We build handling equipment for car-body plants, foundries and palletising lines, and sell it through line integrators.
We need a floor-standing six-axis heavy-payload arm to lift castings, car bodies and loaded pallets that our present range can't carry.

1. Carry 650 kg at the tool flange anywhere in its reach, with the load's centre of gravity 120 mm in front of the flange and 100 mm off its axis.
2. Reach 2.7 m level, from the upright turning axis to the centre of the wrist.
3. Top speeds of 75°/s at the three main joints, then 90, 90 and 130°/s at the wrist's three. The base turns ±180° and the wrist bends ±125°.
4. The forearm's roll and the tool flange must each turn five times either way before they unwind.
5. Duty is loaded out and empty back, with joints averaging 30°/s. No gearbox change before 10,000 hours.
6. Return to a taught position within 0.2 mm.
7. Hold the full load in any pose when power fails.
8. Stand on our usual four M36 floor anchors on a 1,020 mm square. Fixed parts stay within a 1.3 m square, mating plugs aside.
9. Weigh no more than 3.6 t with everything that bolts to the floor, as many customers' cranes lift 4 t.
10. Tool flange to ISO 9409-1-200-6-M12.
11. Run from our 400 V three-phase cabinet, whose two leads end in heavy-duty plugs: size 24 B for power and 10 B for signals.
12. Sealing to IP44, and IP65 at the wrist.
13. 150 a year. Factory cost up to €70,000 each without the cabinet, and up to €250,000 for tooling.

## Design

**What 650 kg does at each joint**

The load weighs 6,377 N. With the flange 285 mm from the wrist's bending axis (axis 5), the load's centre lies 405 mm out and 100 mm to the side, so 417 mm away. Axis 5 holds 6,377 × 0.417 = 2.66 kN m, and about 0.1 more for the wrist itself.

The wrist centre lies 1,262 mm along and 250 mm above the elbow, which is 1,287 mm away. Axis 3 holds 6,377 × 1.704 = 10.9 kN m. The arm's own unbalanced weight brings that to about 12.0, an estimate. The lower arm is 1,050 mm long and the shoulder stands 400 mm out from axis 1.

**Keeping the elbow's torque out of the shoulder**

A plain serial arm has its third motor at the elbow. Leaning 75° forward, its shoulder would hold 6,377 × (1.014 + 1.704) = 17.3 kN m for the load alone. The largest reducer I want to buy bears 12.5 kN m at the 5 rpm that these joints average.

I use a parallelogram instead. A second shoulder motor turns a 270 mm crank, and a rod works an equal lever on the elbow. Axis 2 then feels the weight as if it hung at the elbow: about 1.47 t × 9.81 × 1.014 = 14.6 kN m. Both large motors stay on the turret.

The price is the force in the rod. With the arms 157° apart, its lever shrinks to 270 × cos 67.5° = 103 mm. It pulls 12.5 / 0.103 = 121 kN at rated torque and 22.5 / 0.103 = 218 kN at the reducer's limit. A crank hung on the reducer alone would tilt it with 121 × 0.188 = 22.7 kN m, and it allows 15. So the lower arm's foot is a fork and the crank runs in a bearing in each leg. They take 115 and 103 kN at the peak, against 270 and 550 kN static.

**Springs for axis 2, plates for axis 3**

The 14.6 kN m is still too much for axis 2. Two spring balancers pull on the elbow shaft from pins set 195 mm off the shoulder's axis. At 75° each pulls 9.5 kN on a 179 mm lever. Together they give 3.4 kN m, which leaves 11.2.

About 190 kg of steel plate on the rod takes 0.5 kN m off axis 3 and adds about 1.0 to axis 2. Without it axis 3 would have no margin left and axis 2 more than it needs.

Each balancer has two bores with two nested springs in each. The springs are long and soft, so that their stress swings little over the forward reach. The last lean backward stresses them most, and for that they are shot peened and preset.

**A wrist that turns five times**

Motors in the wrist would need cables through the rolling forearm, and those can't follow five turns. All three wrist motors therefore sit behind the elbow, where they also help to balance the forearm. Axis 4 turns the forearm through a 24:64 gear pair. Axes 5 and 6 run down its middle on a 40 mm tube shaft with a 20 mm shaft inside, and bevel gears turn the corners. No cable passes axis 4.

The forearm is a cast iron tube, 168 mm outside at the rear, 164 at the front and 140 inside. At the start of its thin wall the load gives 6,377 × 1.442 = 9.2 kN m, or 38 MPa.

**Motor and reducer against need**

I take 85 % efficiency.

Axis 1 has no weight to hold. Bringing the load's 650 × 3.12² = 6,330 kg m² to 75°/s in one second takes 8.3 kN m. The 28 N m motor, doubled for a start, gives 56 × 239 × 0.85 = 11.4, which leaves 3.1 for speeding up the arm itself.

Axes 2 and 3 need 11.2 and 12.0 kN m. Each has 48 × 316 × 0.85 = 12.9 from its motor and 12.5 from its reducer.

Axes 4 and 5 need up to 2.8 kN m and are rated 3.06. Axis 6 needs 6,377 × 0.1 = 0.64 and is rated 1.77. Each of the three has the same type of 15 N m motor, through 267:1, 259:1 and 174:1.

At the speeds asked, motor 1 turns at 2,980 rpm and the others at 3,770 to 4,000.

**Play and cables at the base**

A reducer with a closed middle, like the others, would block the harness's way if it stood on axis 1 itself. The drive stands beside the axis instead, and a 22-tooth pinion turns a slewing ring of 75 teeth. The harness rises through the middle.

Grinding the pinion's teeth would cut the backlash but costs more. I have them hobbed and case hardened, and set the drum's pilot 0.2 mm off centre. Turning the drum by up to three screw holes closes the backlash from 0.18 mm to 0.03.

The harness hangs in a loop under axis 1, where it twists over at least 500 mm. It runs on in free loops past the shoulder and the elbow, held by 32 mm lined clips.

**Castings, plate and bar for 150 a year**

The base, turret, arms, elbow and wrist are ductile iron, sand cast with 3 mm of stock on machined faces. Walls are mostly 15 to 18 mm. Patterns suit this volume, and permanent moulds for pieces of this size would use up the tooling money. The rod, counterweights, brackets and thin flat covers are cut from S355 plate. Most pins and shafts are turned from 42CrMo4, and hardened gears are 16MnCr5. Motor housings are cast aluminium, to lead the heat out.

Reducers, slewing ring, bevel gears, bearings, seals, motor windings, brakes, encoders, sockets and buffers are bought.

**Order of building, and service**

The base gets its drive first, then the turret with its ring. The crank goes between the lower arm's legs on a bench, and both are hoisted in before the shoulder reducers and motors. Elbow, forearm and wrist come as one built unit. The rod and the balancers follow, then the cables.

Each motor comes off with four screws. The arm must be propped first, as the joint's brake comes off with the motor. The gear rooms have plugs, and the ring gear, elbow and balancers have grease nipples.

**Check against the brief**

1. Payload: not yet shown at the drives, with 12.0 of 12.5 kN m at axis 3 and 2.8 of 3.06 at axis 5. Both needs include my estimates of the arm's own weight, which must be worked out from the masses of the pieces. If axis 3 comes out too high, the rod needs more plate. The castings are to be load tested.
2. Reach: met. Axis 2 stops at 75°, so the lower arm gives only 1,014 of its 1,050 mm, and a forearm of 1,225 mm would leave level reach 36 mm short. The forearm therefore measures 1,262 mm, which gives 400 + 1,014 + 1,287 = 2,701 mm. This costs axis 3 0.3 kN m. A shoulder set further out would cost it none, but would need a larger turret.
3. Speeds and ranges: met. Lifting the full load at 75°/s takes 12.0 × 1.31 / 0.85 = 18.5 kW, which a 10 kW shoulder motor gives only for short moves. Axes 4 and 5 need up to 2.8 × 1.57 / 0.85 = 5.2 kW at full speed, also more than their motors' lasting 4.5. At the average 30°/s these fall to 7.4 and 1.7 kW. The range of axis 1 is held by the controller alone. The base has a stop block and notched segments to take optional hard stops, for lines that need less than ±180°. Those stops and the dog on the turret that would strike them aren't in the model yet, and must be designed before that option is sold.
4. Five turns: met, with 7.5 each way.
5. Life: 12.0 kN m for half of the time wears the axis 3 reducer like a steady 9.7, which gives 6,000 × 15/5 × (9.0/9.7)^(10/3) = 14,000 hours. Starts and stops are left out, and they are nearly all that loads axis 1. Both lives are to be worked out over a real cycle, then tested.
6. Repeatability: to be tested. For points approached from both sides, the 0.03 mm of play at axis 1 alone would be 0.03 × 2,700 / 225 = 0.36 mm at full reach, and axis 4 has 0.2 mm in its gears. The cabinet's controller must therefore end every move to a taught point from the same side at both axes, which costs some cycle time and has yet to be agreed with the buyer. The teeth then stop on the same flanks and their play drops out. One step of the axis 1 encoder is 2π × 2,700 / (2^19 × 239) = 0.0001 mm at full reach, so the test is of what friction, bending and heat leave.
7. Power failure: met. The shoulder brakes hold 80 × 316 = 25 kN m, and those of the wrist at least 4.5.
8. Anchors and floor space: met. The plate is 1,180 mm square and the sockets end 611 mm from axis 1.
9. Mass: met, 3.26 t with the floor plate.
10. Tool flange: met for the bolt circle, the six M12, the 125 mm bore, the 12 mm pin hole and the 250 mm rim, on which some tools centre. With the wrist bent 125°, the rim stays 261 × sin 55° - 125 × cos 55° = 142 mm from the forearm's axis, where the forearm's buffers reach 126 and its flange 121.
11. Supply and plugs: met in size, with 24 B and 10 B sockets, and in current, with 33 A held on 70 A poles and 16 on 40 A poles. The pole layout of the buyer's plugs is still to be asked.
12. Sealing: lip seals, O-rings and sealant are in place; to be tested.
13. Cost: not costed; prices for pieces and patterns must be set against both limits before release. Shared motors and reducers, sand castings and the adjustable hobbed pinion serve it.

Two more points remain. Crank and rod are open, so the arm must work behind a fence, and we need to hear from the integrators whether every line has one. The elbow covers its whole range only when the lower arm moves with it.

design.py (build123d, millimetres) builds the pieces and their assembly, and ends with product, the parts list, where each made piece names the folder of its shop programs. Part 1 of 5:

FILE: design.py
import math
from collections import defaultdict, namedtuple
from contextlib import contextmanager
from functools import cache

from build123d import *


# ---------------------------------------------------------------- skeleton
PLATE, PLATE_T, PLATE_CORNER, ANCHOR_PITCH = 1180, 75, 35, 1020
SHOULDER_OUT, SHOULDER_UP = 400, 1060  # axis 2 from axis 1, and above the base's foot
ARM, CRANK = 1050, 270  # the sides of the parallelogram
FOREARM_UP, FOREARM, WRIST = 250, 1262, 285  # axis 4 above axis 3; axis 3 to axis 5; axis 5 to the flange
LEAN, DIP = 19, 18

STOCK = 3  # machining stock on castings
PLAY, WIDE_PLAY = 0.06, 0.25  # of a pilot in its bore, taken off the pilot; of one that only steadies a bolted flange
PRESS = 0.06  # of what is held by its fit alone: twice the tolerance of a bored hole
TIGHT, SNUG = 0.02, 0.012  # of a shaft in a keyed hub or a large bearing; in a small ball bearing (k5), and of an outer ring in its seat (N7)
LEAD = 0.6  # the chamfer that leads into a bore or onto a spigot
CORD, O_RING_SEAT = 3, 2.3  # an O-ring lies round its pilot in a counterbore, squeezed by 23%
TOOLING = 8.5  # holes by which a casting is screwed to the machine's table
PITCH = {3: 0.5, 4: 0.7, 5: 0.8, 6: 1, 8: 1.25, 10: 1.5, 12: 1.75, 16: 2, 20: 2.5, 24: 3}
CLEAR = {3: 3.4, 4: 4.5, 5: 5.5, 6: 6.6, 8: 9, 10: 11, 12: 13.5, 16: 17.5, 20: 22, 24: 26}
HEAD = {3: 5.5, 4: 7, 5: 8.5, 6: 10, 8: 13, 10: 16, 12: 18, 16: 24, 20: 30, 24: 36, 36: 54}
SUNK_HEAD = 2.24  # of a countersunk screw, in diameters
CLOCK_PIN, CLOCK_PIN_IN = 10, 12  # the diamond pin that clocks a piloted flange, and how deep it sits in each side
DIAMOND_LAND, DIAMOND_PLAY = 0.1, 0.08  # a diamond pin bears on two lands only: their width in diameters, and their play in the hole

KEYS = {20: (6, 6, 3.5), 24: (8, 7, 4), 35: (10, 8, 5), 38: (10, 8, 5), 40: (8, 7, 4)}  # shaft: width, height, depth of seat; the 40 shaft is hollow, so its key is small

Bearing = namedtuple("Bearing", "name bore d width grams")
Gear = namedtuple("Gear", "module teeth width thinned", defaults=(0.1,))  # thinned: its share of the backlash
Bevel = namedtuple("Bevel", "module teeth mate face bore hub back screw")  # back, screw: from the apex to the hub's end, and to its set screw
Bolts = namedtuple("Bolts", "count pcd size")
Reducer = namedtuple("Reducer", "ratio rated d pilot body carrier length flange_at flange_t case_bolts out_bolts grams")
Motor = namedtuple("Motor", "across rib core flange_t pcd screw pilot length cap stator rotor stack winding room tail front rear shaft_d shaft_out nm kw")

# ---------------------------------------------------------------- base and axis 1 (heights above the foot)
FOOT_T, RIM_TOP, RIM_T, RIM_R, TRAY_R, TRAY_FROM, TRAY_TO = 53, 430, 32, 338, 425, -52, 190
FOOT_BOLTS = [(-385, -268), (-368, 262), (-130, 290), (130, 290), (395, 215), (395, -115)]
CASE_FLOOR, RING_SEAT, RING_HIGH = 328, 352, 86
RING_BORE, RING_RACE, RING_ROLLER = 250, 350, 20  # slewing ring
RING_INNER, RING_OUTER = Bolts(12, 295, 16), Bolts(24, 400, 12)  # the crossed rollers run between these two circles
# The meshes behind the reducers of axes 1 and 4 have 0.18 and 0.2 of backlash, which leaves room for 0.25 of runout and centre error in hobbed and quenched teeth.
RING_GEAR, PINION_1 = Gear(6, 75, 60, 0.06), Gear(6, 22, 64, 0.12)
# The drum of axis 1 is drawn in its middle setting. At assembly it is turned until the pinion just runs free at the ring's tightest place.
ECCENTRIC = 0.2  # of the drum's pilot: turning the drum by up to three of its screw holes, either way, closes or opens that mesh by as much
DRIVE_1_ANGLE, DRIVE_1_UP = -112, 125  # where the drum stands, and the motor's axis
DRUM_D, DRUM_TOP, DRUM_HIGH, DRUM_PILOT, NECK_D, LOBE_FLOOR = 292, 315, 110, 166, 240, 343
DRUM_BOLTS, DRUM_PLAY = Bolts(12, 190, 12), 0.035  # the drum's pilot and its bore are ground (H6/g5), the bore true to the ring's spigot
NECK_BEARING, NECK_BEARING_AT = Bearing("needle roller bearing RNA 4822", 120, 140, 30, 790), 302  # takes the pinion's tooth force, 72 kN at most (216 static), under a lip seal
NECK_SEAL_T = 12
PIT_BORE, PIT_COVER_D, V_RING_D, V_RING_UP = 466, 630, 470, 6  # the gear pit's cover, and the V-ring on the turret that runs on it
RING_SPIGOT = 5  # how far the base's and the turret's pilots reach into the slewing ring
MOTOR_1_OUT = 255  # the motor's flange from the drum's axis
WHEEL_1, BEVEL_1 = Bevel(4, 40, 20, 26, 35, 70, 56, 51.5), Bevel(4, 20, 40, 26, 35, 62, 106, 94)
TAIL_END, TAIL_Y, TAIL_UP, TAIL_HALF, TAIL_WALL = 575, 55, 195, 145, 30  # the connector box
# The segments and the block take the optional hard stops of axis 1; without them its range is the controller's.
SEGMENT_R, SEGMENT_T, SEGMENT_HIGH, SEGMENT_ARC = 422, 36, 75, 50
SEGMENT_ANGLES, NOTCH_STEP, NOTCH_W, NOTCH_DEEP = (-24, 30, 84, 138), 10, 36, 22
STOP_ANGLE, STOP_R, STOP_T, STOP_HIGH = 177, 378, 60, 142

# ---------------------------------------------------------------- turret (heights above its bottom face), axes 2 and 3
TURRET_UP = RING_SEAT + RING_HIGH
SHOULDER_Z = SHOULDER_UP - TURRET_UP
SKIRT_D, CHEEK_D, GAP, CHEEK_OUT, CHEEK_SEAT, DECK, WELL_D, TURRET_WALL = 600, 436, 200, 325, 272, 177, 336, 18
# The rod's lower eye swings down behind the turret's sloping front wall when the forearm points up.
TURRET_ROWS = [(50, -295, 295, 295, 2, 2), (125, -294, 286, 297, 2.2, 2.05), (205, -334, 212, 302, 3, 2.3), (290, -422, 122, 308, 3.9, 2.7),
               (370, -500, 38, 313, 4.5, 3.2), (450, -548, -44, 316, 4.8, 3.8), (530, -568, -118, 317, 5, 4.4), (SHOULDER_Z, -568, -200, 317, 5, 5)]  # z, front, back, half width, fullness in front and behind
CLOCK = 18  # the shoulder motors and the balancers' pins lean forward by this
PIVOT_R, BALANCER_Y, MOTOR_Y = 195, 370, 372
HUB_D, HUB_FACE, HUB_SEAT, HUB_T = 340, 194, 188, 44
# At full reach the crank's lever is 103, and the rod pulls 122 kN standing, 170 in a start and 218 at the drive's peak.
# The arm's foot is a fork, and the crank runs in a bearing in each of its legs, so that this pull comes back down both sides of the arm.
# Standing there, the arm sees 56 MPa, the crank 77 and the elbow's lugs 97; each shoulder reducer takes under 25 kN across and 3.6 kN m of tilt, of the 15 that it allows.
CRANK_BEARING = Bearing("spherical roller bearing BS2-2216-2RS", 80, 140, 40, 2400)  # in the near leg, 270 kN static
HUB_BEARING = Bearing("full-complement cylindrical roller bearing NCF 1852 V, greased, with its Nilos seal rings", 260, 320, 28, 4700)  # in the far leg, 550 kN static
NEAR_LEG, FAR_LEG, LEG_D, LEG_OUT, LEG_TOP = HUB_SEAT - HUB_T, 150, 356, 190, 146  # the legs' inner faces; their round ends and outer faces; where they widen into the box
CRANK_BEARING_AT, ARM_BOSS_D, ARM_BOSS_Y = 177, 176, 131  # the near bearing's outer face, and its boss
CRANK_DRUM_D, CRANK_CORE, CRANK_END, CRANK_FLANGE_D = 164, 84, 84, 276  # the tube that takes axis 3's torque from the hub to the fork
BACK_STOP, STOP_OUT, STOP_DOWN, STOP_PAD_T = 60.5, 32, 218, 30  # the lean at which the arm meets its buffer; that buffer's face behind and below axis 2, and its thickness

# ---------------------------------------------------------------- lower arm, rod and balancers
ARM_WALL, ARM_HEAD_D, ARM_HEAD_Y, CHANNEL_Y, CHANNEL_X = 15, 156, 160, 102, 26
ARM_ROWS = [(100, -176, 150, 188), (300, -174, 122, 187), (480, -162, 112, 182), (660, -143, 106, 177), (830, -120, 102, 172), (1020, -92, 96, 168)]  # z, front, back, half width
ELBOW_SHAFT_D, ELBOW_SHAFT_END, ELBOW_JOURNAL = 80, 402, 45
ELBOW_BEARING = Bearing("tapered roller bearing 32216", 80, 140, 35.25, 2100)
ROD_BEARING = Bearing("tapered roller bearing 33211, greased, with its Nilos seal ring", 55, 100, 35, 1170)  # two in each eye, back to back on a rib, 380 kN static
ROD_CONTACT = 12  # degrees, of their rollers
ROD_T, ROD_EYE, ROD_RIB_D, LUG_D, LUG_BORE, LUG_IN, LUG_OUT = 75, 140, 92, 120, 65, 40, 77
WEIGHT_T, WEIGHT_CHAMFER = 150, 6
WEIGHT_OUTLINE = [(24, 762), (185, 771), (338, 708), (236, 474), (27, 536)]
WEIGHT_BOLTS = [(60, 590), (60, 700), (190, 560), (240, 690)]
GUARD_OUTLINE, GUARD_SCREWS = [(22, 530), (232, 468), (78, 182), (22, 196)], [(85, 468), (52, 255)]
BARREL_W, BARREL_T, BARREL_FROM, BARREL_TO, BARREL_BORE, BORE_PITCH = 208, 100, 236, 730, 92, 108
BARREL_SCREWS = [(0, -32), (0, 32)]
PULL_ROD_D, PISTON_T, PISTON_GAP, STROKE, HEAD_T, BUSH_D = 32, 24, 4, 184, 20, 40  # the stroke ends 3 degrees after the arm has met its buffer
BUSH_FLANGE_D, BUSH_FLANGE_T = 53, 4  # it lies under the head, so that a rod which bottoms pushes the bush home
# The outer spring is right-handed and the inner left-handed; they are guided by bore and rod, and greased. They are long and soft, so that the whole forward reach
# swings their stress by only 265 and 280 MPa, which even plain wire bears for good. The last lean backward swings it by 445 and 470, up to 795; for that they go out to be shot peened and preset.
OUTER_SPRING, INNER_SPRING = (10.5, 89.5, 20, 600), (8, 65.5, 27.5, 585)  # wire, outside, active coils, free length
SPRING_BORE = INNER_SPRING[1] - 2 * INNER_SPRING[0]
CROSSHEAD_BELOW, CROSSHEAD_ABOVE, CROSSHEAD_T = 88, 38, 54

# ---------------------------------------------------------------- elbow and forearm (x from axis 3, toward the motors)
NOSE, DRUM_FRONT, REAR_FACE, REAR_COVER_T, BIG_DRUM_D, SMALL_DRUM_D = -116, 128, 315, 30, 384, 236
EAR_IN, EAR_OUT, EAR_D = 166, 218, 204
CAP_BOLTS = Bolts(12, 168, 10)
WHEEL_4, PINION_4, SPLINE, GEAR_4_AT = Gear(5, 64, 50), Gear(5, 24, 54), Gear(2, 46, 24, -SNUG), 188  # the spline is a press fit on its flanks
WHEEL_LAND = 10  # the wheel's bore is ground true to its teeth after hardening, and this much of it centres it on the spindle
# These run at up to 18 m/s, but with only 390 MPa on the flanks: they are finish-hobbed in tempered steel, and no quench distorts them.
SHAFT_GEAR, MOTOR_GEAR = Gear(2.5, 53, 20), Gear(2.5, 35, 22)
MOTOR_ANGLES = {4: 37, 5: 190, 6: -62}  # about axis 4, from +y toward +z
FRONT_BEARING = Bearing("tapered roller bearing 32024", 120, 180, 38, 3250)
REAR_BEARING = Bearing("tapered roller bearing 32020", 100, 150, 32, 1900)
PINION_BEARING = Bearing("cylindrical roller bearing NJ 210", 50, 90, 20, 490)
TUBE_FROM, TUBE_TO, TUBE_D, TUBE_WALL, FLANGE_D = -145, -944, 164, 12, 242
TUBE_REAR, TUBE_FRONT = Bolts(12, 212, 12), Bolts(12, 212, 12)
SHAFT_5_D, SHAFT_5_BORE, NEEDLE_D, SHAFT_6_D = 40, 25, 26, 20
TUBE_PIN_ANGLE = 60  # of the pin in each flange, about axis 4
SHAFT_BEARING = Bearing("ball bearing 61908-2RS", 40, 62, 12, 120)

# ---------------------------------------------------------------- wrist (x from axis 5, toward the elbow)
DISC_D, NECK_5_D, WRIST_FLANGE, SEAT_5, BOSS_5 = 286, 142, FOREARM + TUBE_TO, 90, -98
BEVEL_5 = Bevel(3, 32, 32, 16, 40, 62, 70, 62)
BEVEL_6 = BEVEL_7 = Bevel(2.5, 24, 24, 12, 20, 34, 44, 38.5)  # both pairs of axis 6 carry 18 N m, and 45 at the peak: 600 and 950 MPa on the flanks
END_GEAR, IDLER = Gear(2, 30, 16), Gear(2, 56, 16)
CHEEK_IN, CHEEK_FACE, CHEEK_FLOOR, GEAR_6_AT, SEAT_6 = -80, -125, -100, -106, -212
TILT_BEARING = Bearing("ball bearing 61818-2RS", 90, 115, 13, 280)
TILT_SEAL, TILT_COLLAR = (95, 110, 10), 74  # closes the cover's gear room at axis 5, in a collar that reaches this near to the middle
SMALL_BEARING = Bearing("ball bearing 6005-2RS", 25, 47, 12, 80)
COVER_SCREWS = [(-142, -56), (-142, 56), (-55, -88), (-55, 88), (42, -88), (42, 88), (99, 0)]
TOOL_BOLTS, TOOL_D, TOOL_PILOT = Bolts(6, 200, 12), 250, 125  # ISO 9409-1-200-6-M12

# ---------------------------------------------------------------- reducers and motors
REDUCER_LIMIT = 2.5  # a reducer is rated by the mean torque that it bears for 6000 hours at 15 rpm, and may carry this many times as much
# Every bolt circle holds its peak torque by friction alone (0.15), with a fifth or more to spare.
REDUCER_1 = Reducer(35, 2500, 288, 220, 220, 150, 105, 8, 12, Bolts(24, 272, 8), Bolts(14, 96, 12), 27000)
REDUCER_23 = Reducer(316, 9000, 395, 300, 335, 270, 134, 25, 25, Bolts(32, 365, 12), Bolts(16, 215, 16), 92000)
REDUCER_4 = Reducer(100, 1250, 196, 130, 158, 116, 73, 5, 22, Bolts(8, 178, 10), Bolts(14, 86, 10), 11500)
REDUCER_5 = Reducer(171, 3100, 278, 228, 228, 186, 120, 34, 22, Bolts(16, 254, 10), Bolts(18, 156, 12), 40000)
REDUCER_6 = Reducer(115, 1300, 244, 190, 190, 170, 63, 10, 45, Bolts(16, 222, 10), Bolts(24, 152, 8), 17000)  # 76 N m/kg; it gives 1800 at the 5 rpm that axis 6 averages
SHOULDER_MOTOR = Motor(204, 116, 194, 20, 215, 12, 180, 448, 28, 165, 100, 220, 28, 176, 112, Bearing("ball bearing 6309-2RS", 45, 100, 25, 830), Bearing("ball bearing 6207-2RS", 35, 72, 17, 290), 38, 62, 48, 10)
BASE_MOTOR = SHOULDER_MOTOR._replace(length=328, stack=110, shaft_d=35, shaft_out=MOTOR_1_OUT - 60, nm=28, kw=6)
WRIST_MOTOR = Motor(146, 88, 144, 14, 165, 10, 130, 202, 18, 126, 86, 80, 11, 132, 64, Bearing("ball bearing 6206-2RS", 30, 62, 16, 200), Bearing("ball bearing 6204-2RS", 20, 47, 14, 110), 24, 84, 15, 4.5)  # 16 kPa in the air gap


# ================================================================ modelling helpers, used inside a BuildPart
ADD, CUT, KEEP = Mode.ADD, Mode.SUBTRACT, Mode.INTERSECT
X, Y, Z = Vector(1, 0, 0), Vector(0, 1, 0), Vector(0, 0, 1)


def facing(way, x=0, y=0, z=0):
    """The plane through a point that looks this way. Its x is X, or Y if it looks along X."""
    return Plane((x, y, z), x_dir=Y if abs(way.X) > 0.5 else X, z_dir=way)


def polar(r, angle):
    return r * math.cos(math.radians(angle)), r * math.sin(math.radians(angle))


def circle_of(bolts, start=None, without=()):
    """The places of a bolt circle; it starts half a step off the x axis."""
    step = 360 / bolts.count
    return [polar(bolts.pcd / 2, (step / 2 if start is None else start) + k * step) for k in range(bolts.count) if k not in without]


def both(points):
    """Points (x, y) and their images across the x axis, as a closed outline."""
    return [*points, *((x, -y, *rest) for x, y, *rest in reversed(points) if y)]


def outline(points, radius=0):
    """A face through the points; a third number, or else radius, rounds that corner, as far as its sides allow."""
    corners, count = [Vector(p[0], p[1]) for p in points], len(points)
    ways = [(corners[(k + 1) % count] - c).normalized() for k, c in enumerate(corners)]
    halves = [math.acos(max(-1, min(1, ways[k - 1].dot(ways[k])))) / 2 for k in range(count)]
    wanted = [(p[2] if len(p) > 2 else radius) * math.tan(h) for p, h in zip(points, halves)]
    share = [min(1, 0.98 * (corners[(k + 1) % count] - c).length / (wanted[k] + wanted[(k + 1) % count] + 1e-9)) for k, c in enumerate(corners)]
    backs = [w * min(share[k - 1], share[k]) for k, w in enumerate(wanted)]
    edges = []
    for k, c in enumerate(corners):
        start, end, after = c - ways[k - 1] * backs[k], c + ways[k] * backs[k], (k + 1) % count
        if backs[k] > 1e-6:
            edges.append(Edge.make_tangent_arc(start, ways[k - 1], end))
        edges.append(Edge.make_line(end, corners[after] - ways[k] * backs[after]))
    face = Face(Wire(edges))
    return face if face.normal_at().Z > 0 else -face


def slab(plane, shape, z0, z1, mode=ADD, radius=0):
    """An outline or a sketch on a plane, extruded from z0 to z1."""
    face = outline(shape, radius) if isinstance(shape, list) else shape
    extrude(plane.offset(z0) * face, z1 - z0, dir=plane.z_dir, mode=mode)


def side(shape, y0, y1, mode=ADD, radius=0):
    """A side view (x, z), extruded from y0 to y1."""
    slab(Plane.XZ, shape, -y1, -y0, mode, radius)


def block(x0, x1, y0, y1, z0, z1, mode=ADD, radius=0):
    slab(Plane.XY, [(x0, y0), (x1, y0), (x1, y1), (x0, y1)], z0, z1, mode, radius)


def disc(plane, d, z0, z1, mode=ADD, at=((0, 0),)):
    with Locations(*(plane.location * Pos(x, y, (z0 + z1) / 2) for x, y in at)):
        Cylinder(d / 2, abs(z1 - z0), mode=mode)


def turned(profile, plane=Plane.XY, mode=ADD):
    """Points (diameter, z), revolved about the plane's normal; a third number rounds that corner."""
    half = outline([(p[0] / 2, *p[1:]) for p in profile])
    revolve(plane * (Plane.XZ * half), Axis(plane.origin, plane.z_dir), mode=mode)


def sector(r0, r1, start, end):
    """Part of a ring, between two angles."""
    inner, outer = ([polar(r, a) for a in (start, (start + end) / 2, end)] for r in (r0, r1))
    face = Face(Wire([Edge.make_line(inner[0], outer[0]), Edge.make_three_point_arc(*outer), Edge.make_line(outer[2], inner[2]), Edge.make_three_point_arc(*inner[::-1])]))
    return face if face.normal_at().Z > 0 else -face


def oval(z, x0, x1, y0, y1, front, back):
    """A level section, with the fullness of its two ends: 2 is an ellipse, 5 nearly square."""
    points = []
    for k in range(32):
        c, s = polar(1, k * 360 / 32)
        fullness = front if c < 0 else back
        r = (abs(c) ** fullness + abs(s) ** fullness) ** (-1 / fullness)
        points.append(((x0 + x1 + (x1 - x0) * r * c) / 2, (y0 + y1 + (y1 - y0) * r * s) / 2, z))
    return Face(Wire([Edge.make_spline(points, periodic=True, parameters=list(range(33)))]))


def cornered(z, x0, x1, y0, y1, radius):
    return Pos(0, 0, z) * outline([(x0, y0), (x1, y0), (x1, y1), (x0, y1)], radius)


# ---------------------------------------------------------------- machining features; a plane looks out of the metal
Seat = namedtuple("Seat", "plane d depth inner over boss", defaults=(0, 0, STOCK + 1, 0))  # a face, recess or bore; its floor ends at `inner`, or at a `boss`
Holes = namedtuple("Holes", "plane at d depth kind", defaults=("plain",))  # plain, through, flat, countersunk (d is the screw's), reamed (short of the point), pinned (to the point), tapped, gland (pitch 1.5), tooling
Lead = namedtuple("Lead", "plane d spigot", defaults=(False,))  # the chamfer at the mouth of a bore, or on the end of a spigot


def fit_bore(plane, d, *more):
    """A bore that something is fitted into."""
    return [Seat(plane, d, *more), Lead(plane, d)]


def tapped(plane, at, size, depth, through=False):
    return Holes(plane, at, size, depth + 2 * PITCH[size] * through, "tapped")


def cleared(plane, at, size, depth):
    return Holes(plane, at, CLEAR[size], depth, "through")


def tooling(plane, at, depth):
    return Holes(plane, at, TOOLING, depth, "tooling")


def tooling_across(at, y, depth):
    """Tooling holes in line through a near and a far wall; at is (x, z)."""
    return [tooling(facing(Y * s, y=s * y), [(x, -s * z) for x, z in at], depth) for s in (-1, 1)]


def dowelled(plane, at, d, depth):
    return Holes(plane, at, d, depth, "pinned")


def o_ring_d(pilot):
    return pilot + 8


def o_ring_seat(plane, pilot):
    return [Seat(plane, o_ring_d(pilot), O_RING_SEAT, pilot - 10), Lead(plane.offset(-O_RING_SEAT), pilot)]


def plugged(plane, at, depth):
    """Tooling holes into a gear case, which are then tapped for its plugs."""
    return [tooling(plane, at, depth), tapped(plane, at, 10, depth, through=True)]


def nipple_hole(plane, wall):
    return tapped(plane, [(0, 0)], 6, wall, through=True)


def radial(r, angle, z=0):
    """The plane that looks outward from the z axis."""
    return Plane((*polar(r, angle), z), Z, (*polar(1, angle), 0))


def mark(plane):
    """A drilled dot. Two of them meet across a joint where its encoder is set to zero."""
    return Holes(plane, [(0, 0)], 5, 1.5)


def pilot_depth(holes):
    return holes.depth + 3 * PITCH[holes.d]


def cutters(feature):
    """What a feature takes away."""
    if isinstance(feature, Seat):
        top, high = feature.plane.offset(-feature.depth), feature.depth + feature.over
        cut = Solid.make_cylinder(feature.d / 2, high, top)
        return [cut.cut(Solid.make_cylinder(feature.boss / 2, high, top)) if feature.boss else cut]
    if isinstance(feature, Lead):
        r, out = feature.d / 2, -1 if feature.spigot else 1
        edge = outline([(r + out * (LEAD + 0.2), 0.2), (r - out * 0.2, 0.2), (r - out * 0.2, -LEAD - 0.2)])
        return [Solid.revolve(Plane.XZ * edge, 360, Axis.Z).moved(feature.plane.location)]
    r, depth = feature.d / 2, feature.depth
    profile = [(0, 1), (r, 1), (r, -depth), (0, -depth)]
    if feature.kind == "tapped":
        core, end = r - PITCH[feature.d] / 2, pilot_depth(feature)
        profile[3:] = [(core, -depth), (core, -end), (0, -end - 0.6 * core)]
    elif feature.kind == "reamed":
        profile[3:] = [(r - 0.15, -depth), (r - 0.15, -depth - 0.6), (0, -depth - 0.6 - 0.6 * r)]
    elif feature.kind == "pinned":
        profile[3:] = [(r - 0.15, -depth), (0, -depth - 0.6 * (r - 0.15))]
    elif feature.kind == "plain":
        profile[3] = (0, -depth - 0.6 * r)
    elif feature.kind == "countersunk":
        head, r = SUNK_HEAD * r, CLEAR[feature.d] / 2
        profile[1:3] = [(head + 1, 1), (r, r - head), (r, -depth)]
    hole = Solid.revolve(Plane.XZ * outline(profile), 360, Axis.Z)
    return [hole.moved(feature.plane.location * Pos(x, y)) for x, y in feature.at]


def machine(features):
    """Cuts the seats and their chamfers one by one, then the counterbores, then the holes."""
    for feature in features:
        if not isinstance(feature, Holes):
            add(cutters(feature), mode=CUT, clean=False)
    for sunk in (True, False):
        if holes := [cutter for f in features if isinstance(f, Holes) and sunk == (f.kind in ("flat", "plain")) for cutter in cutters(f)]:
            add(holes, mode=CUT, clean=False)


def finished(blank, features):
    """A casting or a cut blank, with its seats and holes."""
    with BuildPart() as piece:
        add(blank, clean=False)
        machine(features)
    return piece.part


# ================================================================ base and axis 1
def centres(a, b):
    return a.module * (a.teeth + b.teeth) / 2


DRUM_AT, PILOT_OFF = polar(centres(RING_GEAR, PINION_1), DRIVE_1_ANGLE), polar(ECCENTRIC, DRIVE_1_ANGLE + 90)
PILOT_AT = (DRUM_AT[0] + PILOT_OFF[0], DRUM_AT[1] + PILOT_OFF[1])
ANCHORS = [(x * ANCHOR_PITCH / 2, y * ANCHOR_PITCH / 2) for x in (-1, 1) for y in (-1, 1)]
BASE_DOWELS, BASE_DOWEL_IN = [(-455, 0), (400, 60)], 25  # a round dowel and a diamond pin, and how deep they sit in the plate


def plate_outline():
    half, cut = PLATE / 2, PLATE / 2 - PLATE_CORNER
    return pierced(outline(both([(half, cut), (cut, half), (-cut, half), (-half, cut)]), 12), (120, [(0, 0)]))


def plate_features():
    top = facing(Z, z=PLATE_T)
    return [tapped(top, FOOT_BOLTS, 24, 45), dowelled(top, BASE_DOWELS, 20, BASE_DOWEL_IN), Holes(top, ANCHORS, 40, PLATE_T + 1, "through")]


def make_floor_plate():
    return cut_plate(plate_outline(), PLATE_T, plate_features())


BASE_ROWS = [(40, -462, 345, 196, 56), (150, -380, 318, 200, 72), (260, -296, 285, 206, 105), (CASE_FLOOR + 8, -244, 250, 210, 150)]  # z, front, back, half width, corner
FRONT_RIB = [(12, 76), (16, 72), (16, 66), (2, 60)]  # a broad rib runs down the sloping front: its height and half width, row by row


ZERO_PIN = (-290, -300, 232)
MOTOR_1_WAY = (330, TAIL_UP + 62)  # for the cables of axis 1
MOTOR_1_BEND = 80  # its power cable swings out over the others, and turns into that way on this radius
RIM_NOTCHES = (-168, -150, -76, -62)


def drive_1_room(extra):
    """The niche in the base for the drum, the bevel housing and the motor."""
    with BuildPart() as niche:
        disc(Plane.XY, DRUM_D + 22 + 2 * extra, -20, CASE_FLOOR + extra, at=[DRUM_AT])
        block(DRUM_AT[0], 700, -600, DRUM_AT[1] + 108 + extra, -20, 240 + extra)
    return niche.part


@cache
def base_room():
    wall = 18
    with BuildPart() as room:
        rows = [(-20, *BASE_ROWS[0][1:]), *BASE_ROWS[:-1], (CASE_FLOOR - 2, -250, 254, 210, 145)]
        loft([cornered(z, x0 + wall + 4, x1 - wall, wall - w, w - wall, r - wall + 4) for z, x0, x1, w, r in rows], ruled=True)
        loft([cornered(z, x0, x1, y0, y1, 12) for z, x0, x1, y0, y1 in ((-20, -325, -208, 120, 300), (FOOT_T - 10, -303, -208, 120, 296), (240, -215, -165, 110, 203))], ruled=True)
        loft([cornered(z, x0, x1, y0, -150, 12) for z, x0, x1, y0 in ((-20, -332, -270, -300), (FOOT_T, -328, -266, -312), (185, -286, -250, -296))], ruled=True)
        add(drive_1_room(wall), mode=CUT)
        side([(250, TAIL_UP + 14), (TAIL_END + 20, TAIL_UP + 14), (TAIL_END + 20, TAIL_UP + 58), (420, TAIL_UP + 100), (250, TAIL_UP + 100)],
             TAIL_Y - TAIL_HALF + TAIL_WALL, TAIL_Y + TAIL_HALF - TAIL_WALL, radius=8)
    return room.part


@cache
def base_casting():
    with BuildPart() as base:
        slab(Plane.XY, [(-478, -135, 60), (-440, -318, 120), (-372, -372, 22), (-255, -322, 20), (-120, -160, 0), (440, -160, 40), (440, 262, 40), (170, 338, 60),
                        (-345, 338, 40), (-418, 292, 120), (-478, 120, 60)], -STOCK, FOOT_T)
        loft([cornered(z, x0, x1, -w, w, r) for z, x0, x1, w, r in BASE_ROWS], ruled=True)
        loft([cornered(z, x0 - proud, x0 + 18, -half, half, 14) for (z, x0, *_), (proud, half) in zip(BASE_ROWS, FRONT_RIB)], ruled=True)
        # the legs that run out to the front feet
        loft([cornered(FOOT_T - 10, -352, -240, -338, -160, 30), cornered(120, -326, -225, -330, -160, 30), cornered(205, -300, -215, -314, -160, 30)])
        loft([cornered(FOOT_T - 10, -325, -190, 160, 318, 26), cornered(290, -215, -130, 120, 204, 22)], ruled=True)
        turned([(0, 170), (44, 170, 8), (56, 190, 8), (56, ZERO_PIN[2], 3), (0, ZERO_PIN[2])], facing(Z, *ZERO_PIN[:2]))
        # gear case, rim and tray
        turned([(0, CASE_FLOOR), (520, CASE_FLOOR, 14), (520, RIM_TOP - RIM_T, 12), (2 * RIM_R, RIM_TOP - RIM_T, 8), (2 * RIM_R, RIM_TOP + STOCK), (0, RIM_TOP + STOCK)])
        slab(Plane.XY, sector(RIM_R - 20, TRAY_R, TRAY_FROM, TRAY_TO), RIM_TOP - RIM_T + 2, RIM_TOP + STOCK)
        side([(200, TAIL_UP), (TAIL_END + STOCK, TAIL_UP, 0), (TAIL_END + STOCK, TAIL_UP + 72, 0), (425, TAIL_UP + 118), (200, TAIL_UP + 118)], TAIL_Y - TAIL_HALF, TAIL_Y + TAIL_HALF, radius=10)
        add(drive_1_room(0), mode=CUT)
        turned([(0, DRUM_TOP - STOCK), (NECK_D, DRUM_TOP - STOCK), (NECK_D, RIM_TOP - RIM_T + 6, 8), (NECK_D + 24, RIM_TOP - RIM_T + 6, 5), (NECK_D + 24, RIM_TOP + STOCK), (0, RIM_TOP + STOCK)], facing(Z, *DRUM_AT))
        add(base_room(), mode=CUT)
        turned([(0, 300), (200, 300), (200, RING_SEAT + RING_SPIGOT), (376, RING_SEAT + RING_SPIGOT), (376, RING_SEAT - 4), (484, RING_SEAT - 4, 8), (484, RIM_TOP + 10), (0, RIM_TOP + 10)], mode=CUT)
        disc(Plane.XY, 216, LOBE_FLOOR + STOCK, RIM_TOP + 10, CUT, at=[DRUM_AT])
        block(-490, -468, -76, 76, -10, 10, CUT, radius=4)  # relief between the front feet
        disc(Plane.XY, 48, FOOT_T - 26, 130, CUT, at=FOOT_BOLTS[:2])
        disc(Plane.XZ, 40, 0, 120, CUT, at=[MOTOR_1_WAY])
        for angle in RIM_NOTCHES:
            slab(Plane.XY.rotated((0, 0, angle)), [(RIM_R - 22, -20), (RIM_R + 20, -20), (RIM_R + 20, 20), (RIM_R - 22, 20)], RIM_TOP - 16, RIM_TOP + 10, CUT, radius=8)
    return base.part


def segment_screws(angle):
    return [polar(SEGMENT_R - SEGMENT_T / 2, angle + a) for a in (-1.5 * NOTCH_STEP, 1.5 * NOTCH_STEP)]


STOP_SCREWS = [(0, -35), (0, 35)]
GUARD_1_SCREWS = [polar(118, DRIVE_1_ANGLE + a) for a in (-66, -22, 22, 66)]
PIT_SCREWS = [polar(PIT_COVER_D / 2 - 7, DRIVE_1_ANGLE + a) for a in range(30, 360, 30)]
PIT_DRAIN = facing(X, DRUM_AT[0] + NECK_D / 2, DRUM_AT[1], LOBE_FLOOR + 9)
BASE_EARTH = Plane((112, 0, RING_SEAT + RING_SPIGOT), Y, Z)
BASE_CLIPS = [Plane((178, s * 52, CASE_FLOOR - 2), Y * -s, -Z) for s in (-1, 1)]  # they grip the harness under axis 1
CONNECTOR_SCREWS = [(y, z) for y in (-132, 132) for z in (-22, 22)]


def base_features():
    rim, lobe, foot = facing(Z, z=RIM_TOP), facing(Z, *PILOT_AT, LOBE_FLOOR), facing(Z, z=FOOT_T)
    stop, clamps = rim.rotated((0, 0, STOP_ANGLE)), [(-464, -90), (-464, 90), (418, -137), (415, 245)]
    return [
        Seat(facing(-Z), 1240, 0, 260),
        Seat(facing(-Z, *DRUM_AT, DRUM_TOP), NECK_D + 4, 0, DRUM_PILOT - 16),
        Seat(rim, 2 * TRAY_R + 20, 0, 360),
        Seat(facing(Z, z=RING_SEAT), 400, over=6, boss=RING_BORE - PLAY),
        Lead(facing(Z, z=RING_SEAT + RING_SPIGOT), RING_BORE - PLAY, spigot=True),
        Seat(lobe, 211, 0, DRUM_PILOT - 16),
        Seat(lobe, DRUM_PILOT, LOBE_FLOOR - DRUM_TOP + 1),
        Lead(facing(-Z, *PILOT_AT, DRUM_TOP), DRUM_PILOT),
        mark(facing(Z, PIT_COVER_D / 2 + 6, 0, RIM_TOP)),
        cleared(lobe, circle_of(DRUM_BOLTS), 12, LOBE_FLOOR - DRUM_TOP + 1),
        tapped(facing(Z, z=RING_SEAT), circle_of(RING_INNER), 16, 27, through=True),
        cleared(facing(Z, z=FOOT_T - 26), FOOT_BOLTS[:2], 24, FOOT_T),
        cleared(foot, FOOT_BOLTS[2:], 24, FOOT_T + 1),
        dowelled(facing(-Z), [(x, -y) for x, y in BASE_DOWELS], 20, 22),
        tapped(rim, [p for a in SEGMENT_ANGLES for p in segment_screws(a)], 12, RIM_T, through=True),
        cleared(stop, [(STOP_R + x, y) for x, y in STOP_SCREWS], 16, RIM_T),
        tapped(facing(Z, *DRUM_AT, RIM_TOP), GUARD_1_SCREWS, 6, 12),
        tapped(rim, PIT_SCREWS, 5, 17),
        tapped(PIT_DRAIN, [(0, 0)], 10, 12, through=True),
        *(tapped(clip, [(0, 0)], 8, 16) for clip in BASE_CLIPS),
        tapped(facing(X, TAIL_END + STOCK, TAIL_Y, TAIL_UP + 36), CONNECTOR_SCREWS, 6, 14),
        dowelled(facing(Z, *ZERO_PIN), [(0, 0)], 20, 28),
        tapped(BASE_EARTH, [(0, 0)], 6, 12),
        Holes(facing(-Z, z=-STOCK), [(x, -y) for x, y in clamps], 20, 11, "plain"),
        tooling(foot, clamps, FOOT_T + 4),
    ]


def make_base():
    return finished(base_casting(), base_features())


BEVEL_FACE = DRUM_TOP - DRUM_HIGH - REDUCER_1.flange_t - DRIVE_1_UP  # the bevel housing's top, above the motor's axis
SUPPORT_BEARING = Bearing("ball bearing 6308-2RS", 40, 90, 23, 630)
SUPPORT_AT = 112
PLUG_PLANE = Plane((*polar(124, -140), 2), z_dir=(*polar(1, -140), 0))
DRAIN_PLANE = facing(-Z, z=-66)


def motor_screws(motor):
    return circle_of(Bolts(4, motor.pcd, motor.screw))


@cache
def bevel_housing_casting():
    along = facing(X)
    with BuildPart() as housing:
        turned([(0, -66), (150, -66, 20), (232, 0, 30), (240, BEVEL_FACE - 32, 8), (DRUM_D + 4, BEVEL_FACE - 30, 6), (DRUM_D + 4, BEVEL_FACE + STOCK), (0, BEVEL_FACE + STOCK)])
        loft([along.offset(x) * outline([(-w, -h), (w, -h), (w, top), (-w, top)], r) for x, w, h, top, r in
              ((40, 62, 62, 58, 40), (150, 68, 66, 62, 36), (185, 84, 80, 84, 30), (MOTOR_1_OUT - 16, 88, 88, 88, 28))], ruled=True)
        slab(along, [(-102, -102), (102, -102), (102, 102), (-102, 102)], MOTOR_1_OUT - 22, MOTOR_1_OUT + STOCK, radius=14)
        disc(PLUG_PLANE, 58, -50, 0)  # boss of the oil plug
        turned([(0, -51), (136, -51, 12), (196, 4, 20), (196, BEVEL_FACE + 10), (0, BEVEL_FACE + 10)], mode=CUT)
        turned([(0, 50), (84, 50), (84, SUPPORT_AT + 32), (104, SUPPORT_AT + 42), (104, 190), (140, 215), (140, MOTOR_1_OUT + 10), (0, MOTOR_1_OUT + 10)], along, CUT)
    return housing.part


def bevel_housing_features():
    top, end = facing(Z, z=BEVEL_FACE), facing(X, MOTOR_1_OUT)
    return [
        Seat(top, DRUM_D + 8, 0, 190),
        Seat(top, REDUCER_1.body, REDUCER_1.flange_at + 1, 190),
        *o_ring_seat(top, REDUCER_1.body),
        tapped(top, circle_of(REDUCER_1.case_bolts), 8, 20),
        Seat(end, 290, 0, 130),
        Seat(end, BASE_MOTOR.pilot, 6, 130),
        *o_ring_seat(end, BASE_MOTOR.pilot),
        Seat(facing(X, SUPPORT_AT + 34), SUPPORT_BEARING.d - SNUG, 90, over=10),
        tapped(end, motor_screws(BASE_MOTOR), 12, 22, through=True),
        Holes(PLUG_PLANE, [(0, 0)], 20, 34, "gland"),
        tapped(DRAIN_PLANE, [(0, 0)], 10, 15, through=True),
    ]


def make_bevel_housing():
    return finished(bevel_housing_casting(), bevel_housing_features())


# ================================================================ turret
def at_shoulder(points):
    return [(x - SHOULDER_OUT, z + SHOULDER_Z, *rest) for x, z, *rest in points]


SHOULDER_AXIS = facing(-Y, -SHOULDER_OUT, 0, SHOULDER_Z)
TURRET_CORNERS = (269, 264, 236, 198, 168, 135, 110, 92)  # of the core, row by row
FLANK = [(196, [(-482, 400), (-232, 142), (-170, 140), (-170, 255), (-285, 430)]), (304, [(-462, 400), (-222, 178), (-165, 184), (-165, 255), (-285, 425)])]  # y, and its side view there
LIP = SHOULDER_Z - 200
FORK_BUFFER = (-565, LIP)
CLAMP_AT, CLAMP_Y = (-128, 190), 317  # the cable clamp on each side, x and z
BUMPER_AT = (228, -150)
CLAMP_W, CLAMP_SCREWS, CABLE_WAY_D = 60, [(-22, 0), (22, 0)], 48  # the largest plug passes the cable way
STOP_PAD, STOP_PAD_SCREWS = facing(X, STOP_OUT - STOP_PAD_T - SHOULDER_OUT, 30 - GAP, SHOULDER_Z - STOP_DOWN), [(0, -18), (0, 18)]
WELL_SCREWS = [(x, y) for x in (-135, 135) for y in (-135, 135)]
TURRET_EARTH = Plane((210, 30, DECK), Y, Z)
RING_PIN = [(RING_OUTER.pcd / 2, 0)]


@cache
def turret_room():
    wall = TURRET_WALL
    with BuildPart() as room:
        rows = [(30, *TURRET_ROWS[0][1:]), *TURRET_ROWS[1:-1], (SHOULDER_Z - 20, *TURRET_ROWS[-1][1:])]
        loft([cornered(z, x0 + wall + 6, x1 - wall - 6, wall + 2 - w, w - wall - 2, r) for (z, x0, x1, w, *_), r in zip(rows, TURRET_CORNERS)], ruled=True)
        side(at_shoulder([(-190, -20), (-190, -120), (-176, -210), (-60, -222), (-60, -20)]), -262, 262, radius=10)
        for y in (-400, GAP + 5):
            disc(SHOULDER_AXIS, REDUCER_23.d + 24, y, y + 395 - GAP, CUT)
        for y in (-GAP - wall, GAP - 2):
            block(-700, 400, y, y + wall + 2, DECK - 20, SHOULDER_Z, CUT)
        block(-700, 400, -GAP, GAP, DECK - 20, DECK + 1, CUT)
        block(-700, -470, -GAP, GAP, LIP - 60, SHOULDER_Z, CUT)
    return room.part


@cache
def turret_casting():
    with BuildPart() as turret:
        loft([oval(z, x0, x1, -w, w, *fullness) for z, x0, x1, w, *fullness in TURRET_ROWS])
        turned([(0, -RING_SPIGOT), (RING_RACE + 2 * STOCK, -RING_SPIGOT), (RING_RACE + 2 * STOCK, -STOCK), (V_RING_D + 2 * STOCK, -STOCK), (V_RING_D + 2 * STOCK, 4),
                (SKIRT_D, 4, 4), (SKIRT_D, 58, 6), (560, 72), (0, 72)])
        with BuildPart(mode=Mode.PRIVATE) as fork:
            side(at_shoulder([(-215, 20, 0), (-215, -100, 200), (-196, -232, 14), (-110, -246, 60), (-40, -300, 0), (-40, 20, 0)]), -320, 320)
            slab(Plane.XY, both([(-400, 262, 0), (-520, 300, 60), (-578, 300, 12), (-630, 250, 0)]), 300, 700, KEEP)
        add(fork.part)
        disc(SHOULDER_AXIS, CHEEK_D, -CHEEK_OUT + 9, CHEEK_OUT - 9)
        disc(SHOULDER_AXIS, CHEEK_D - 16, -CHEEK_OUT, CHEEK_OUT)
        for s in (-1, 1):  # the flat flank that runs from each cheek down to its cable clamp
            loft([Plane.XZ.offset(s * y) * outline(points, 20) for y, points in FLANK], ruled=True)
        side(at_shoulder([(-206, 40), (-196, 166), (-120, 166), (-120, 40)]), -268, 268, radius=8)  # lugs of the zeroing gauges
        loft([cornered(z, CLAMP_AT[0] - w / 2, CLAMP_AT[0] + w / 2, -y, y, 10) for z, w, y in ((76, 36, 288), (CLAMP_AT[1] - 20, CLAMP_W, CHEEK_OUT), (CLAMP_AT[1], CLAMP_W, CHEEK_OUT))], ruled=True)
        loft([cornered(64, 190, 252, BUMPER_AT[1] + 5, BUMPER_AT[1] + 60, 10), cornered(DECK + 5, 160, 255, BUMPER_AT[1] - 42, BUMPER_AT[1] + 42, 10)], ruled=True)
        add(turret_room(), mode=CUT)
        side([(-500, LIP), (-450, LIP), (-215, DECK), (400, DECK), (400, 900), (-500, 900)], -GAP, GAP, CUT)
        slab(Plane.YZ, [(-GAP, LIP, 36), (GAP, LIP, 36), (GAP, 900), (-GAP, 900)], -700, -500, CUT)
        disc(Plane.XY, WELL_D, -10, DECK + 10, CUT)
        side([(-42, 78), (12, 78), (12, 118), (-42, 118)], -330, 330, CUT, radius=5)  # inspection windows
        for y0, y1 in ((-340, -250), (250, 340)):
            disc(Plane.XZ, CABLE_WAY_D, y0, y1, CUT, at=[(CLAMP_AT[0], CLAMP_AT[1] + CABLE_WAY_D / 2 + 1)])
        for y0, y1 in ((-330, -288), (288, 330)):  # pockets under the cable clamps
            side([(CLAMP_AT[0] + x, z) for x, z in ((-10, 88), (10, 88), (10, 104), (-10, 104))], y0, y1, CUT, radius=3)
        pad = STOP_OUT - STOP_PAD_T  # the seat of the arm's buffer
        side(at_shoulder([(-90, -204), (-60, 34 - STOP_DOWN), (pad, 34 - STOP_DOWN), (pad, -38 - STOP_DOWN), (-40, -292), (-90, -250)]), -GAP - 8, 58 - GAP, radius=5)
    return turret.part


def cheek_plane(s):
    """The seat of a shoulder reducer, on the near (-1) or the far (1) cheek; its y points to the balancer's pin."""
    up = Vector(-math.sin(math.radians(CLOCK)), 0, math.cos(math.radians(CLOCK)))
    return Plane((-SHOULDER_OUT, s * CHEEK_SEAT, SHOULDER_Z), x_dir=up.cross(Y * s), z_dir=Y * s)


SHOULDER_BOLTS = circle_of(REDUCER_23.case_bolts, without=(6, 7, 8, 9))  # the balancer's lug takes the place of four


def turret_features():
    features = [
        Seat(facing(-Z), V_RING_D + 20, over=RING_SPIGOT + 1, boss=RING_RACE - PLAY),
        Lead(facing(-Z, z=-RING_SPIGOT), RING_RACE - PLAY, spigot=True),
        Seat(facing(-Z, z=V_RING_UP), V_RING_D + 42, over=V_RING_UP + STOCK + 1, boss=V_RING_D),
        dowelled(facing(-Z), RING_PIN, CLOCK_PIN, CLOCK_PIN_IN),
        tapped(facing(-Z), circle_of(RING_OUTER), RING_OUTER.size, 30, through=True),
        tapped(facing(Z, z=DECK), WELL_SCREWS, 10, 22, through=True),
        tapped(TURRET_EARTH, [(0, 0)], 6, 12),
        tapped(facing(Z, *FORK_BUFFER[:1], 0, LIP), [(0, -45), (0, 45)], 10, 18),
        tapped(facing(Z, BUMPER_AT[0], BUMPER_AT[1], DECK), [(0, -22), (0, 22)], 10, 18),
        tapped(STOP_PAD, STOP_PAD_SCREWS, 8, 16),
        mark(radial(SKIRT_D / 2, 0, 16)), mark(facing(Z, -SHOULDER_OUT, -GAP - 8, SHOULDER_Z + CHEEK_D / 2)), mark(facing(-Y, -SHOULDER_OUT - REDUCER_23.body / 2 - 8, GAP, SHOULDER_Z)),
        *tooling_across(at_shoulder([(-178, 146), (-182, -150), (225, -120)]), 318, 118.5),
    ]
    for s in (-1, 1):
        seat = cheek_plane(s)
        features += [
            Seat(seat.offset(CHEEK_OUT - CHEEK_SEAT), REDUCER_23.d + 2, CHEEK_OUT - CHEEK_SEAT, REDUCER_23.body - 10),
            *fit_bore(seat, REDUCER_23.body, CHEEK_SEAT - GAP + 1),
            tapped(seat, SHOULDER_BOLTS, 12, 26),
            Holes(seat, SHOULDER_BOLTS, 9, CHEEK_SEAT - GAP + 1, "through"),
            tapped(facing(Z, CLAMP_AT[0], s * CLAMP_Y, CLAMP_AT[1]), CLAMP_SCREWS, 6, 12),
        ]
    return features


def make_turret():
    return finished(turret_casting(), turret_features())


PLATE_FLANGE = 20
PLATE_SEAT = CHEEK_SEAT + REDUCER_23.flange_t  # where the motor plate lies on the reducer
BRACKET_SCREWS, BRACKET_DOWELS = [(x, 117) for x in (-80, -48, -16, 16, 48, 80)], [(-64, 117), (64, 117)]
PORT_FACE, PLATE_PORTS = 44, [(-124, 0), (124, 0), (0, -124)]
EYE_W, PIVOT_D = 44, 36
LUG_FACE, BRACKET_SEAT = BALANCER_Y - EYE_W / 2 - 1 - PLATE_SEAT, BALANCER_Y + EYE_W / 2 + 1 - PLATE_SEAT


@cache
def motor_plate_casting():
    pad = MOTOR_Y - PLATE_SEAT
    with BuildPart() as plate:
        turned([(0, -STOCK), (REDUCER_23.d - 2, -STOCK), (REDUCER_23.d - 2, PLATE_FLANGE), (330, PLATE_FLANGE), (326, 36, 4), (304, 36), (298, PORT_FACE, 5), (0, PORT_FACE)])
        slab(Plane.XY, [(-104, -104), (104, -104), (104, 104), (-104, 104)], 30, pad - 1, radius=16)
        disc(Plane.XY, 200, 40, pad + STOCK)
        disc(Plane.XY, 34, 40, pad + STOCK, at=motor_screws(SHOULDER_MOTOR))
        slab(Plane.XY, [(-94, 106), (94, 106), (94, 128), (-94, 128)], 30, BRACKET_SEAT, radius=5)
        slab(Plane.XY, [(-58, 140), (58, 140), (58, 184), (-58, 184)], 10, 32, radius=6)
        slab(Plane.XY, [(-62, 120, 0), (62, 120, 0), (34, 232, 30), (-34, 232, 30)], 31, LUG_FACE - 0.5)
        turned([(0, -10), (294, -10), (294, 29, 3), (150, 29, 8), (130, pad + 10), (0, pad + 10)], mode=CUT)
    return plate.part

def motor_plate_features():
    pad, flange, lug = facing(Z, z=MOTOR_Y - PLATE_SEAT), facing(Z, z=PLATE_FLANGE), facing(Z, 0, PIVOT_R, LUG_FACE)
    return [
        Seat(facing(-Z), REDUCER_23.d + 4, 0, 280),
        Seat(facing(-Z), REDUCER_23.pilot, REDUCER_23.flange_at + 1, 280),
        *o_ring_seat(facing(-Z), REDUCER_23.pilot),
        Seat(pad, 206, 0, 120),
        *(Seat(facing(Z, x, y, MOTOR_Y - PLATE_SEAT), 40) for x, y in motor_screws(SHOULDER_MOTOR)),
        Seat(pad, SHOULDER_MOTOR.pilot, 6, 120),
        *o_ring_seat(pad, SHOULDER_MOTOR.pilot),
        Seat(lug, PIVOT_D, LUG_FACE - 30),
        Lead(lug.offset(-0.5), PIVOT_D),
        cleared(flange, SHOULDER_BOLTS, 12, PLATE_FLANGE + 1),
        *plugged(facing(Z, z=PORT_FACE), PLATE_PORTS, 16),
        tapped(pad, motor_screws(SHOULDER_MOTOR), 12, 24),
        tapped(facing(Z, z=BRACKET_SEAT), BRACKET_SCREWS, 10, 23),
        dowelled(facing(Z, z=BRACKET_SEAT), BRACKET_DOWELS, 8, 16),
    ]


def make_motor_plate():
    return finished(motor_plate_casting(), motor_plate_features())


# ================================================================ lower arm and crank (z along the arm, from axis 2)
PIN_SHANK_D, PIN_SHANK_L, PIN_COLLAR_D, PIN_WASHER_T = 90, 76, 100, 5  # of the crank's pin
CRANK_PILOT, CRANK_PILOT_L = 50, 4  # into the reducer's carrier
ELBOW_SET_SCREWS = [(-112, 0), (112, 0)]
ARM_CLIPS = [Plane((x, -NEAR_LEG, z), (math.cos(math.radians(a)), 0, math.sin(math.radians(a))), Y) for x, z, a in ((51, -119, 225), (-112, 68, 0))]  # inside the near leg
ARM_EARTH = Plane((CHANNEL_X, 0, 660), -Y, X)
WINDOWS = (560, 900)  # in the channel's floor
APRON = ARM_ROWS[0][0]  # the front wall comes down to here between the legs
# The wrist's cables leave the arm behind the near balancer, where they stay outside the counterweight's path
OUTLET, OUTLET_D, OUTLET_WALL, OUTLET_CLIP = facing(-Y, 32, -180, 670), 70, 22, facing(-Y, 64, -HUB_FACE, 790)


def window(z):
    return outline([(y * 45, z + h * 40) for y, h in ((-1, -1), (1, -1), (1, 1), (-1, 1))], 25)


def stop_lug():
    """At the arm's last lean backward its face stands upright, on the buffer."""
    return Rot(0, 0, BACK_STOP) * outline([(STOP_OUT, -150, 0), (STOP_OUT, -STOP_DOWN - 24, 6), (STOP_OUT + 36, -STOP_DOWN - 18, 16), (140, -90, 0)])


def crank_room(extra):
    """Between the legs, where the crank swings under the arm."""
    with BuildPart() as room:
        e = extra
        side([(-260, -260), (-260, APRON), (-156 - 2 * e, APRON), (-156 - 2 * e, 166 + e, 10), (-97 - e / 2, 166 + e, 30), (40 - e / 2, 312 + e, 40), (260, 350 + e), (260, -260)], -260, 260)
        near, far = ([(s * (leg + e), -300), (s * (leg + e), LEG_TOP + e / 2, 20 + e), (s * (CHANNEL_Y + e), LEG_TOP + 64 + e / 2, 40 - e), (s * (CHANNEL_Y + e), 400)] for s, leg in ((-1, NEAR_LEG), (1, FAR_LEG)))
        slab(Plane.YZ, near + far[::-1], -300, 300, KEEP)
    return room.part


@cache
def arm_room():
    w = ARM_WALL
    with BuildPart() as room:
        loft([cornered(z, x0 + w, x1 - w, w - half, half - w, 16) for z, x0, x1, half in ARM_ROWS])
        side([(-250, 0), (250, 0), (250, 975), (-50, 975), (-88, 930), (-250, 930)], -250, 250, KEEP)
        slab(Plane.YZ, [(-200, 0), (200, 0), (200, 700), (118, 990), (-118, 990), (-200, 700)], -300, 300, KEEP)
        block(CHANNEL_X - w, 300, -CHANNEL_Y - w, CHANNEL_Y + w, 0, 1100, CUT, radius=25)
        add(crank_room(w), mode=CUT)
        for s in (-1, 1):  # the legs are solid up to here
            slab(Plane.YZ, [(s * 100, 0), (s * 100, LEG_TOP + 49), (s * 160, LEG_TOP + 49, 10), (s * 200, LEG_TOP + 120), (s * 200, 0)], -300, 300, CUT)
    return room.part


@cache
def arm_casting():
    with BuildPart() as arm:
        loft([cornered(z, x0, x1, -half, half, 26) for z, x0, x1, half in ARM_ROWS])
        side([(-250, 0), (250, 0), (250, 940), (66, 1015), (-66, 1015), (-103, 945), (-250, 945)], -250, 250, KEEP)
        slab(Plane.YZ, [(-215, 0), (215, 0), (215, 700), (128, 1020), (-128, 1020), (-215, 700)], -300, 300, KEEP)
        disc(Plane.XZ, ARM_HEAD_D, -134, 134, at=[(0, ARM)])
        disc(Plane.XZ, 124, -ARM_HEAD_Y - STOCK, ARM_HEAD_Y + STOCK, at=[(0, ARM)])
        side([(-172, 0), (-172, 110), (146, 110), (168, 0)], -186, 186)
        disc(Plane.XZ, LEG_D, 100, LEG_OUT)
        disc(Plane.XZ, LEG_D, -LEG_OUT - STOCK, -100)
        disc(Plane.XZ, HUB_D - 30, 100, HUB_FACE + STOCK)
        loft([cornered(255, -80, -72, -186, 186, 3), cornered(350, -2, 28, -193, 193, 3), cornered(400, 30, 70, -180, 180, 3)], ruled=True)  # a slanting rib on each side
        add(crank_room(0), mode=CUT)
        # the front wall runs down into the near leg
        slab(Plane.YZ, [(-NEAR_LEG - 4, 10), (-NEAR_LEG, 10), (-112, APRON, 50), (-50, APRON), (-50, APRON + 8), (-NEAR_LEG - 4, APRON + 8)], -172, -156)
        side(stop_lug(), -186, HUB_T - HUB_SEAT - 2)
        block(CHANNEL_X, 300, -CHANNEL_Y, CHANNEL_Y, 200, 970, CUT, radius=12)
        add(arm_room(), mode=CUT)
        disc(OUTLET, OUTLET_D + 18, -OUTLET_WALL, 0)
        disc(OUTLET, OUTLET_D, -OUTLET_WALL - 1, 1, CUT)
        turned([(0, -30), (36, -30), (28, 0, 2), (0, 0)], OUTLET_CLIP)
        turned([(0, ARM_BOSS_Y), (ARM_BOSS_D - 10, ARM_BOSS_Y, 3), (ARM_BOSS_D + 8, NEAR_LEG + 1), (0, NEAR_LEG + 1)], Plane.XZ)
        disc(Plane.XZ, CRANK_BEARING.d - 14, 0, HUB_FACE + 10, CUT)
        disc(Plane.XZ, HUB_BEARING.d - 18, -HUB_FACE - 10, 0, CUT)
        turned([(0, -90), (84, -90), (122, -70), (122, 70), (84, 90), (0, 90)], Plane.XZ.shift_origin((0, 0, ARM)), CUT)
        block(-126, -54, -137, 70, 120, 330, CUT, radius=20)  # core print and cable way
        for z in WINDOWS:
            slab(Plane.YZ, window(z), 0, 80, CUT)
    return arm.part


def hub_screws(plane):
    """Those of a hub that a shoulder reducer turns."""
    return tapped(plane, circle_of(REDUCER_23.out_bolts), 16, HUB_T, through=True)


def arm_features():
    face, seat, far, clamps = facing(-Y, y=-HUB_FACE), facing(-Y, y=-HUB_SEAT), facing(Y, y=LEG_OUT), [polar(122, a) for a in (0, 180, 270)]
    features = [Seat(face, HUB_D - 26, 0, 120), *fit_bore(face, REDUCER_23.carrier, HUB_FACE - HUB_SEAT, 120), hub_screws(seat), Holes(face.offset(STOCK), clamps, 20, 17), tooling(face, clamps, HUB_FACE - NEAR_LEG)]
    features += [Seat(seat, CRANK_BEARING.d - TIGHT, HUB_SEAT - CRANK_BEARING_AT + CRANK_BEARING.width, CRANK_BEARING.d - 20, over=10), Lead(seat, CRANK_BEARING.d - TIGHT)]
    features += [Seat(far, LEG_D + 4, 0, HUB_BEARING.d - 24), *fit_bore(far, HUB_BEARING.d - PRESS, LEG_OUT - HUB_SEAT + HUB_BEARING.width, HUB_BEARING.d - 24)]
    features += [tapped(facing(X, ARM_HEAD_D / 2, 0, ARM), ELBOW_SET_SCREWS, 12, (ARM_HEAD_D - ELBOW_SHAFT_D) / 2, through=True), *(tapped(clip, [(0, 0)], 8, 16) for clip in ARM_CLIPS),
                 tapped(ARM_EARTH, [(0, 0)], 6, ARM_WALL, through=True), tapped(OUTLET_CLIP, [(0, 0)], 8, 16), mark(facing(-Y, 0, -188, CHEEK_D / 2 + 8))]
    features += [Seat(facing(Y * s, 0, s * ARM_HEAD_Y, ARM), 128, 0, 60) for s in (-1, 1)]
    features += [f for s in (-1, 1) for f in fit_bore(facing(Y * s, 0, s * ARM_HEAD_Y, ARM), ELBOW_SHAFT_D, 72)]
    return features + tooling_across([(0, 580), (0, 860)], 190, 60)


def make_lower_arm():
    return finished(arm_casting(), arm_features())


PIN_FLANGE_D, PIN_SCREWS = 104, circle_of(Bolts(3, 86, 8), start=0)


def pin_features(x, z):
    """The fork that holds a rod pin."""
    near = facing(-Y, x, -LUG_OUT, z)
    return [Seat(near, PIN_FLANGE_D + 4, 0, 50), *(f for lug in (near, facing(Y, x, LUG_OUT, z)) for f in fit_bore(lug, LUG_BORE, LUG_OUT - LUG_IN + 1)), tapped(near, PIN_SCREWS, 8, 16)]


@cache
def crank_casting():
    root, seat, tip = CRANK_DRUM_D + 16, HUB_BEARING.bore + 2 * STOCK, LUG_D / 2 - 2
    with BuildPart() as crank:
        turned([(0, -CRANK_END - STOCK), (root - 24, -CRANK_END - STOCK), (root - 20, -LUG_OUT), (root, -LUG_OUT), (root, 1 - LUG_IN), (CRANK_DRUM_D, 1 - LUG_IN, 7), (CRANK_DRUM_D, LUG_IN - 1, 7), (root, LUG_IN - 1),
                (root, LUG_OUT + 1), (CRANK_DRUM_D, LUG_OUT + 1, 7), (CRANK_DRUM_D, NEAR_LEG, 15), (CRANK_FLANGE_D, NEAR_LEG, 4), (CRANK_FLANGE_D, HUB_SEAT - HUB_BEARING.width + STOCK),
                (seat, HUB_SEAT - HUB_BEARING.width + STOCK), (seat, HUB_SEAT + CRANK_PILOT_L), (0, HUB_SEAT + CRANK_PILOT_L)], facing(Y))
        for y0, y1 in ((-LUG_OUT - STOCK, -LUG_IN), (LUG_IN, LUG_OUT)):
            side(both([(0, root / 2 - 1), (CRANK, tip)]), y0, y1)
            disc(Plane.XZ, LUG_D, -y1, -y0, at=[(CRANK, 0)])
        turned([(0, -CRANK_END - 10), (CRANK_CORE, -CRANK_END - 10), (CRANK_CORE, 0), (CRANK_CORE + 24, 16, 10), (CRANK_CORE + 24, HUB_SEAT - 30, 30), (0, HUB_SEAT - 30)], facing(Y), CUT)
    return crank.part


def crank_features():
    face, end, seat = facing(Y, y=HUB_SEAT), facing(-Y, y=-CRANK_END), HUB_BEARING.bore + PRESS
    hub = [Seat(face, HUB_BEARING.bore + 12, over=CRANK_PILOT_L + 1, boss=CRANK_PILOT - PLAY), Lead(face.offset(CRANK_PILOT_L), CRANK_PILOT - PLAY, spigot=True),
           Seat(face.offset(-HUB_BEARING.width), seat + 42, inner=seat, over=HUB_BEARING.width + CRANK_PILOT_L + 1, boss=seat), Lead(face, seat, spigot=True), hub_screws(face)]
    pin = [Seat(end, CRANK_DRUM_D, 0, CRANK_CORE - 6), *fit_bore(end, PIN_SHANK_D, CRANK_END + 4)]
    clamps = [polar(REDUCER_23.out_bolts.pcd / 2, a) for a in (67.5, 157.5, 202.5, 292.5)]
    return hub + pin + [Holes(face.offset(CRANK_PILOT_L), clamps, 14, 11), tooling(face, clamps, HUB_T + 1)] + pin_features(CRANK, 0) + [mark(facing(-X, -CRANK_FLANGE_D / 2, NEAR_LEG + 8))]


def make_crank():
    return finished(crank_casting(), crank_features())
